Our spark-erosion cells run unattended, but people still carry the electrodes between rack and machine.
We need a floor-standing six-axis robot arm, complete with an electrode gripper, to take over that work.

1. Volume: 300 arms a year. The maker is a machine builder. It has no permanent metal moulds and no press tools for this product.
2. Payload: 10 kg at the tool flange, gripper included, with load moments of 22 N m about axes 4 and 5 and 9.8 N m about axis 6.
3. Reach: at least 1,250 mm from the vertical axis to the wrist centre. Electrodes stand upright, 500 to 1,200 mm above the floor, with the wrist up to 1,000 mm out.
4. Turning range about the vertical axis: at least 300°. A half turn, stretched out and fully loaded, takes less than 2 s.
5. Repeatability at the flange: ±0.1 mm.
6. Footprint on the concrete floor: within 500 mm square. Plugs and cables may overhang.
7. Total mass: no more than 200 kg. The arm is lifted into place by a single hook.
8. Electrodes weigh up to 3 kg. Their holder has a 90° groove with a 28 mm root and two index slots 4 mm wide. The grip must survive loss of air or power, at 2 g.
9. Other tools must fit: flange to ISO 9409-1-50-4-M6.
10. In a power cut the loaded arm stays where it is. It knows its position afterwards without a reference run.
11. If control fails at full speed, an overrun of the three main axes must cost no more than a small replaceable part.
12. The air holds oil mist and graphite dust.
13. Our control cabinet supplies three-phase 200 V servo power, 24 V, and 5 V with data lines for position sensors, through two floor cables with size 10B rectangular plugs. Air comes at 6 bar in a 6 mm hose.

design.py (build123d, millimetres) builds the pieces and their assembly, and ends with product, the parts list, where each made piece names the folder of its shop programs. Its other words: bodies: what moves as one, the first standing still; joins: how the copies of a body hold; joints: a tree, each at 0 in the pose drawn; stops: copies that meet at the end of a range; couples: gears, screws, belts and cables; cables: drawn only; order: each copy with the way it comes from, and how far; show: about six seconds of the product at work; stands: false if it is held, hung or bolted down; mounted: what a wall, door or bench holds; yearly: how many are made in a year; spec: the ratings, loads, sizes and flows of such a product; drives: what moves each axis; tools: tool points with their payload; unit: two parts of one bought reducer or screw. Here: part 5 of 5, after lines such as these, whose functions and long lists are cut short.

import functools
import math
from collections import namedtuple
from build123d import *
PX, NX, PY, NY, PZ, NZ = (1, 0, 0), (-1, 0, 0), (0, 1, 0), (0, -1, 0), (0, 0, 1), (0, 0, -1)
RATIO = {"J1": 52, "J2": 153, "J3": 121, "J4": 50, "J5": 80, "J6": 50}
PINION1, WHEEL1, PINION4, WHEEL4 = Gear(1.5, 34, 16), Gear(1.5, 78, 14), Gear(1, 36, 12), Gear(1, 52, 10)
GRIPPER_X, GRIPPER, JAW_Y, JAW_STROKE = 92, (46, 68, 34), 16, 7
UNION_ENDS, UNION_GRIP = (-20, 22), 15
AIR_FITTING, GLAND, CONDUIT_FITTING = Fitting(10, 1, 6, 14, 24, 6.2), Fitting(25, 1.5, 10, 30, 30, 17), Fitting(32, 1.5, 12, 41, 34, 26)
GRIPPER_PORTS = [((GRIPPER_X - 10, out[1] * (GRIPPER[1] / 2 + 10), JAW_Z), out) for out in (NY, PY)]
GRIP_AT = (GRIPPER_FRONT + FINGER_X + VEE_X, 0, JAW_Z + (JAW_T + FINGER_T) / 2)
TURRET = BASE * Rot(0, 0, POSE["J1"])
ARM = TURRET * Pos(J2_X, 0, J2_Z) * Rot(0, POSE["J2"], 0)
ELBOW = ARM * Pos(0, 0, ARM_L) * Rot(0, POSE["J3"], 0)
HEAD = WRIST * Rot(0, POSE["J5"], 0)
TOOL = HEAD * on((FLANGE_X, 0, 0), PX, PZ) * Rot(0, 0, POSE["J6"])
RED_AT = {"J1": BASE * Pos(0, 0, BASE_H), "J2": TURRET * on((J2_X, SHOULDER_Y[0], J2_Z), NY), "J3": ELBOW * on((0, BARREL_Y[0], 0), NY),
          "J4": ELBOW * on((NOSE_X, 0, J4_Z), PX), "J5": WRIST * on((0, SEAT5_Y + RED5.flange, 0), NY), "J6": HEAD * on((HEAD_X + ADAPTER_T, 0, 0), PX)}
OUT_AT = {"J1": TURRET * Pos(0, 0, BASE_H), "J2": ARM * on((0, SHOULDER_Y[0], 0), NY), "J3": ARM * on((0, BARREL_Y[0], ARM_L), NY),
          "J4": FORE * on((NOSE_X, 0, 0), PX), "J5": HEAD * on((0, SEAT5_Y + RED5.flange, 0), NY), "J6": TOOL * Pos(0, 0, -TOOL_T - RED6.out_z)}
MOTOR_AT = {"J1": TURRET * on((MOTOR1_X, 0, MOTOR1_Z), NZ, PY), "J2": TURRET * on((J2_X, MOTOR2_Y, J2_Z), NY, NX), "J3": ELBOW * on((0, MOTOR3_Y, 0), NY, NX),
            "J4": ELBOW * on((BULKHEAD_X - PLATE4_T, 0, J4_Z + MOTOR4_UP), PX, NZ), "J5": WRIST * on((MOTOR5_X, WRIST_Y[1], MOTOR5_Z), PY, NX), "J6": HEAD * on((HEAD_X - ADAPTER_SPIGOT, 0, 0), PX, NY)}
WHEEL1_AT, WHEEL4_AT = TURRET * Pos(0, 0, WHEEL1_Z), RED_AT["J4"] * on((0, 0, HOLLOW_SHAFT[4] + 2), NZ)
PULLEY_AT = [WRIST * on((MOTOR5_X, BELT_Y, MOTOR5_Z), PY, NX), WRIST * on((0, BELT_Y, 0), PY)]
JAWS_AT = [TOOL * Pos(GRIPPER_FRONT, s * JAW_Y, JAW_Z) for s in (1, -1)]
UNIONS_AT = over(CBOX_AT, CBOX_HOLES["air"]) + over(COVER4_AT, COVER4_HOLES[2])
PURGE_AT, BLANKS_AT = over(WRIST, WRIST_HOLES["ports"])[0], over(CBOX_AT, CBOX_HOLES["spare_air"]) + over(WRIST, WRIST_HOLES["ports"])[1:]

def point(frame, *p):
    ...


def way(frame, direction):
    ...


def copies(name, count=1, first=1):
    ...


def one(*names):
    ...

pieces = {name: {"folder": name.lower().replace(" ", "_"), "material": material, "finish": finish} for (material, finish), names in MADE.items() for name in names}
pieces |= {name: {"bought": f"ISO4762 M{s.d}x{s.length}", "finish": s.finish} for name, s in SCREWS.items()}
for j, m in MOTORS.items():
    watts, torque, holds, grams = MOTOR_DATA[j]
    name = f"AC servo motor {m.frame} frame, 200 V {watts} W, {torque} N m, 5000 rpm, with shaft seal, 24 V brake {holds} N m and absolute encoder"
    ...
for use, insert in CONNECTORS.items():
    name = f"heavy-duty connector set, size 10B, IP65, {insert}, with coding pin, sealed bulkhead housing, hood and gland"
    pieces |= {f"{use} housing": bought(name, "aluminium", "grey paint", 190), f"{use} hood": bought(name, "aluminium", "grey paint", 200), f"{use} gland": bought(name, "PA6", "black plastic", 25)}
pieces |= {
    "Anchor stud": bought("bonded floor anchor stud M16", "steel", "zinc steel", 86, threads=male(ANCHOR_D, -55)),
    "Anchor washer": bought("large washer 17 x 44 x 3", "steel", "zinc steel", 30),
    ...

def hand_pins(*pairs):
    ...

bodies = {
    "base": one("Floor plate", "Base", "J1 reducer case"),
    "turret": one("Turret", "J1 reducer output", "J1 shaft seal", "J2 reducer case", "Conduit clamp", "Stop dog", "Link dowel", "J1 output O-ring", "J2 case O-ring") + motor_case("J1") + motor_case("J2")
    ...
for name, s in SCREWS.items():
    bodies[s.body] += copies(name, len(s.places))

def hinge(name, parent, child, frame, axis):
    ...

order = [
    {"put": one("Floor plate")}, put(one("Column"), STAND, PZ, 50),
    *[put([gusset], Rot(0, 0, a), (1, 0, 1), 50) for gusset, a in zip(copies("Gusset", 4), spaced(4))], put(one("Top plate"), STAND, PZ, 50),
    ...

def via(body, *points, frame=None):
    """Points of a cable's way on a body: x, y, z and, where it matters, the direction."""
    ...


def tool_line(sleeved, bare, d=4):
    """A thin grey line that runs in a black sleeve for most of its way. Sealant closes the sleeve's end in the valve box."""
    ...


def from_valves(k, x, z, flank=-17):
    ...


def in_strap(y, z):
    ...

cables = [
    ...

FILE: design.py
    *tool_line(from_valves(1, -22, 58) + via("elbow", (177, -22, 284)) + via("forearm", (213, -138, 125), (263, -186, 119), (377, -118, 89)) + in_strap(5, -5)
               + via("forearm", (526, 40, 68), (536, 96, 16), (580, 156, -195), (632, 156, -368)),
               via("forearm", (686, 118, -346)) + via("flange", (-62, -34, 92), (44, -62, 66), (*GRIPPER_PORTS[0][0], PY))),
    *tool_line(from_valves(2, -30, 58) + via("elbow", (164, -64, 283)) + via("forearm", (197, -164, 142), (250, -210, 145), (373, -133, 107)) + in_strap(-5, -5)
               + via("forearm", (532, 38, 72), (550, 104, 24), (594, 150, -195), (640, 140, -384)),
               via("forearm", (680, 92, -358)) + via("flange", (-66, 8, 96), (0, 34, 68), (48, 62, 66), (*GRIPPER_PORTS[1][0], NY))),
    *tool_line(from_valves(3, 36, 38) + via("elbow", (160, -48, 258)) + via("forearm", (200, -121, 52), (249, -160, 50), (327, -160, 60), (417, -84, 76)) + in_strap(-5, 5)
               + via("forearm", (550, 10, 108)), via("forearm", (0, 0, AIR_FITTING.length, NZ), frame=PURGE_AT), d=6),
]

# Seals and round pins are sold oversize, and drawn at their nominal size
PRESSED = [one("J1 shaft seal", "Turret"), one("J4 shaft seal", "J4 motor plate"), one("Flange dowel", "Tool flange"), one("Base dowel", "Top plate"), one("Diamond pin", "Top plate"),
           *zip(copies("Link dowel", 3), one("Turret", "Lower arm", "Lower arm")), *zip(copies("Seam dowel", 2), one("J4 flange", "Wrist body")),
           *[(pin, host) for k, host in enumerate(one("Gripper plate", "Gripper plate") + copies("Finger", 2), 1) for pin in hand_pins(k)]]

product = {
    "name": "Six-axis industrial robot arm, 10 kg, with pedestal and electrode gripper",
    "yearly": 300,
    "pieces": pieces,
    "bodies": bodies,
    "joins": [["Column-1", plate, "weld"] for plate in one("Floor plate", "Top plate")]  # MAG fillet welds
    + [[gusset, other, "weld"] for gusset in copies("Gusset", 4) for other in one("Column", "Floor plate")]
    + [["Box hood-1", end, "weld"] for end in one("Box rear", "Box front")]  # TIG, ground flush
    + [["J4 liner-1", "J4 flange-1", "glue"]]  # a slip fit with anaerobic retaining compound, cured with the collar held down
    + [["Box gasket-1", "Box hood-1", "glue"]]  # contact adhesive, after painting
    + [[*pair, "press"] for pair in PRESSED]
    + [["Head bearing inner ring-1", "Trunnion-1", "press"], ["Battery cap-1", "Battery case-1", "snap"]],
    "joints": [
        hinge("J1", "base", "turret", TURRET, PZ), hinge("J2", "turret", "lower arm", ARM, PY), hinge("J3", "lower arm", "elbow", ELBOW, PY),
        hinge("J4", "elbow", "forearm", OUT_AT["J4"], PZ), hinge("J5", "forearm", "head", HEAD, PY), hinge("J6", "head", "flange", TOOL, PZ),
        hinge("J1 input", "turret", "J1 input", WHEEL1_AT, PZ), hinge("J1 rotor", "turret", "J1 rotor", MOTOR_AT["J1"], NZ),
        hinge("J2 rotor", "turret", "J2 rotor", MOTOR_AT["J2"], NZ), hinge("J3 rotor", "elbow", "J3 rotor", MOTOR_AT["J3"], NZ),
        hinge("J4 input", "elbow", "J4 input", RED_AT["J4"], PZ), hinge("J4 rotor", "elbow", "J4 rotor", MOTOR_AT["J4"], PZ),
        hinge("J5 input", "forearm", "J5 input", PULLEY_AT[1], PZ), hinge("J5 rotor", "forearm", "J5 rotor", MOTOR_AT["J5"], PZ), hinge("J6 rotor", "head", "J6 rotor", MOTOR_AT["J6"], PZ),
        *[{"name": jaw, "type": "slide", "on": "flange", "moves": jaw, "at": point(place, 0, 0, 0), "axis": way(place, axis), "range": [0, JAW_STROKE]} for jaw, place, axis in zip(("right jaw", "left jaw"), JAWS_AT, (PY, NY))]],
    # The ranges of J1 to J6 are the controller's; the end stops of J1 to J3 lie just beyond them. Its keep-out zones hold the wrist off pedestal and base.
    "stops": [{"joint": jaw, "at": end, "between": [f"Gripper jaw-{k}", "Gripper body-1"]} for k, jaw in ((1, "right jaw"), (2, "left jaw")) for end in (0, JAW_STROKE)],
    "couples": [
        *[{"follows": f"{j} {shaft}", "drive": j, "ratio": sense * RATIO[j], "between": one(f"{j} reducer input", f"{j} reducer output"), "unit": True}
          for j, shaft, sense in (("J1", "input", 1), ("J2", "rotor", 1), ("J3", "rotor", -1), ("J4", "input", -1), ("J5", "input", -1), ("J6", "rotor", -1))],
        {"follows": "J1 rotor", "drive": "J1 input", "ratio": -WHEEL1.teeth / PINION1.teeth, "between": one("J1 pinion", "Centre gear")},
        {"follows": "J4 rotor", "drive": "J4 input", "ratio": -WHEEL4.teeth / PINION4.teeth, "between": one("J4 pinion", "J4 wheel")},
        {"follows": "J5 rotor", "drive": "J5 input", "between": one("Motor pulley", "Reducer pulley"), "belt": "J5 belt-1"}],
    # J2 and J3 are held to their reducers' ratings. With the full load, J3 speeds up and stops at 15 rad/s2: that tilts the J4 bearing with 250 N m, of 258 permitted.
    # A crash at J3's peak torque gives 310 N m, a fifth of what that bearing takes at rest.
    "drives": [
        *[{"joint": j, "by": one(f"{j} motor stator", f"{j} motor rotor"), "rated": rated, "peak": peak, "speed": speed, "brake": True}
          for j, rated, peak, speed in (("J1", 380, 1100, 210), ("J2", 412, 1029, 190), ("J3", 167, 412, 210), ("J4", 39, 98, 400), ("J5", 24, 51, 400), ("J6", 11, 33, 600))],
        *[{"joint": jaw, "by": ["Gripper body-1", f"Gripper jaw-{k}"], "rated": 160, "peak": 185, "speed": 100} for k, jaw in ((1, "right jaw"), (2, "left jaw"))]],  # one valve moves both jaws together
    # The flange takes 10 kg, the hand included, and 22 N m about J4 and J5 and 9.8 N m about J6.
    # Of these, the fitted hand uses 1.3 kg and an electrode of 3 kg at its tool point GRIP_AT, 177 beside the J6 axis: 6 N m about J6 and 11 N m about J5.
    "tools": [{"on": "Tool flange-1", "at": point(TOOL, 0, 0, 0), "payload_kg": 10}],
    "cables": cables,
    "order": order,
    "show": [
        {"move": {"J1": 15, "J2": 70, "J3": -62, "J5": -8, "J6": -40, "right jaw": JAW_STROKE, "left jaw": JAW_STROKE}, "seconds": 1.1},
        {"move": {"J2": 95, "J3": -88, "J5": -7}, "seconds": 0.7},
        {"move": {"right jaw": 0, "left jaw": 0}, "seconds": 0.3},
        {"move": {"J2": 62, "J3": -72, "J5": 10}, "seconds": 0.7},
        {"move": {"J1": -80, "J2": 100, "J3": -65, "J4": 90, "J5": -45, "J6": -130}, "seconds": 1.5},
        {"move": {"right jaw": JAW_STROKE, "left jaw": JAW_STROKE}, "seconds": 0.3},
        {"move": {"J1": 0, "J2": 0, "J3": 0, "J4": 0, "J5": 0, "J6": 0, "right jaw": 0, "left jaw": 0}, "seconds": 1.5}],
    "stands": False,
    "mounted": one("Floor plate") + copies("Anchor stud", 8),  # the studs go on 125 into the concrete, where they are bonded
    # The arm's 130 kg, and an estimate of 45 kg for the pedestal and 5 kg for valve box and gripper.
    "spec": {"grams": 180000, "volts": 200, "watts": 1000, "mates": [["Tool flange-1", "PCD 50"]],
             "loads": [{"on": finger, "newtons": 30, "way": list(NZ), "at": point(TOOL, *GRIP_AT)} for finger in copies("Finger", 2)],  # the electrode at 2 g
             "flows": [{"of": "air", "bar": 6, "in": point(place, 0, 0, UNION_ENDS[1] - 1), "out": point(place, 0, 0, UNION_ENDS[0] + 1), "bore": 4} for place in UNIONS_AT]},
}
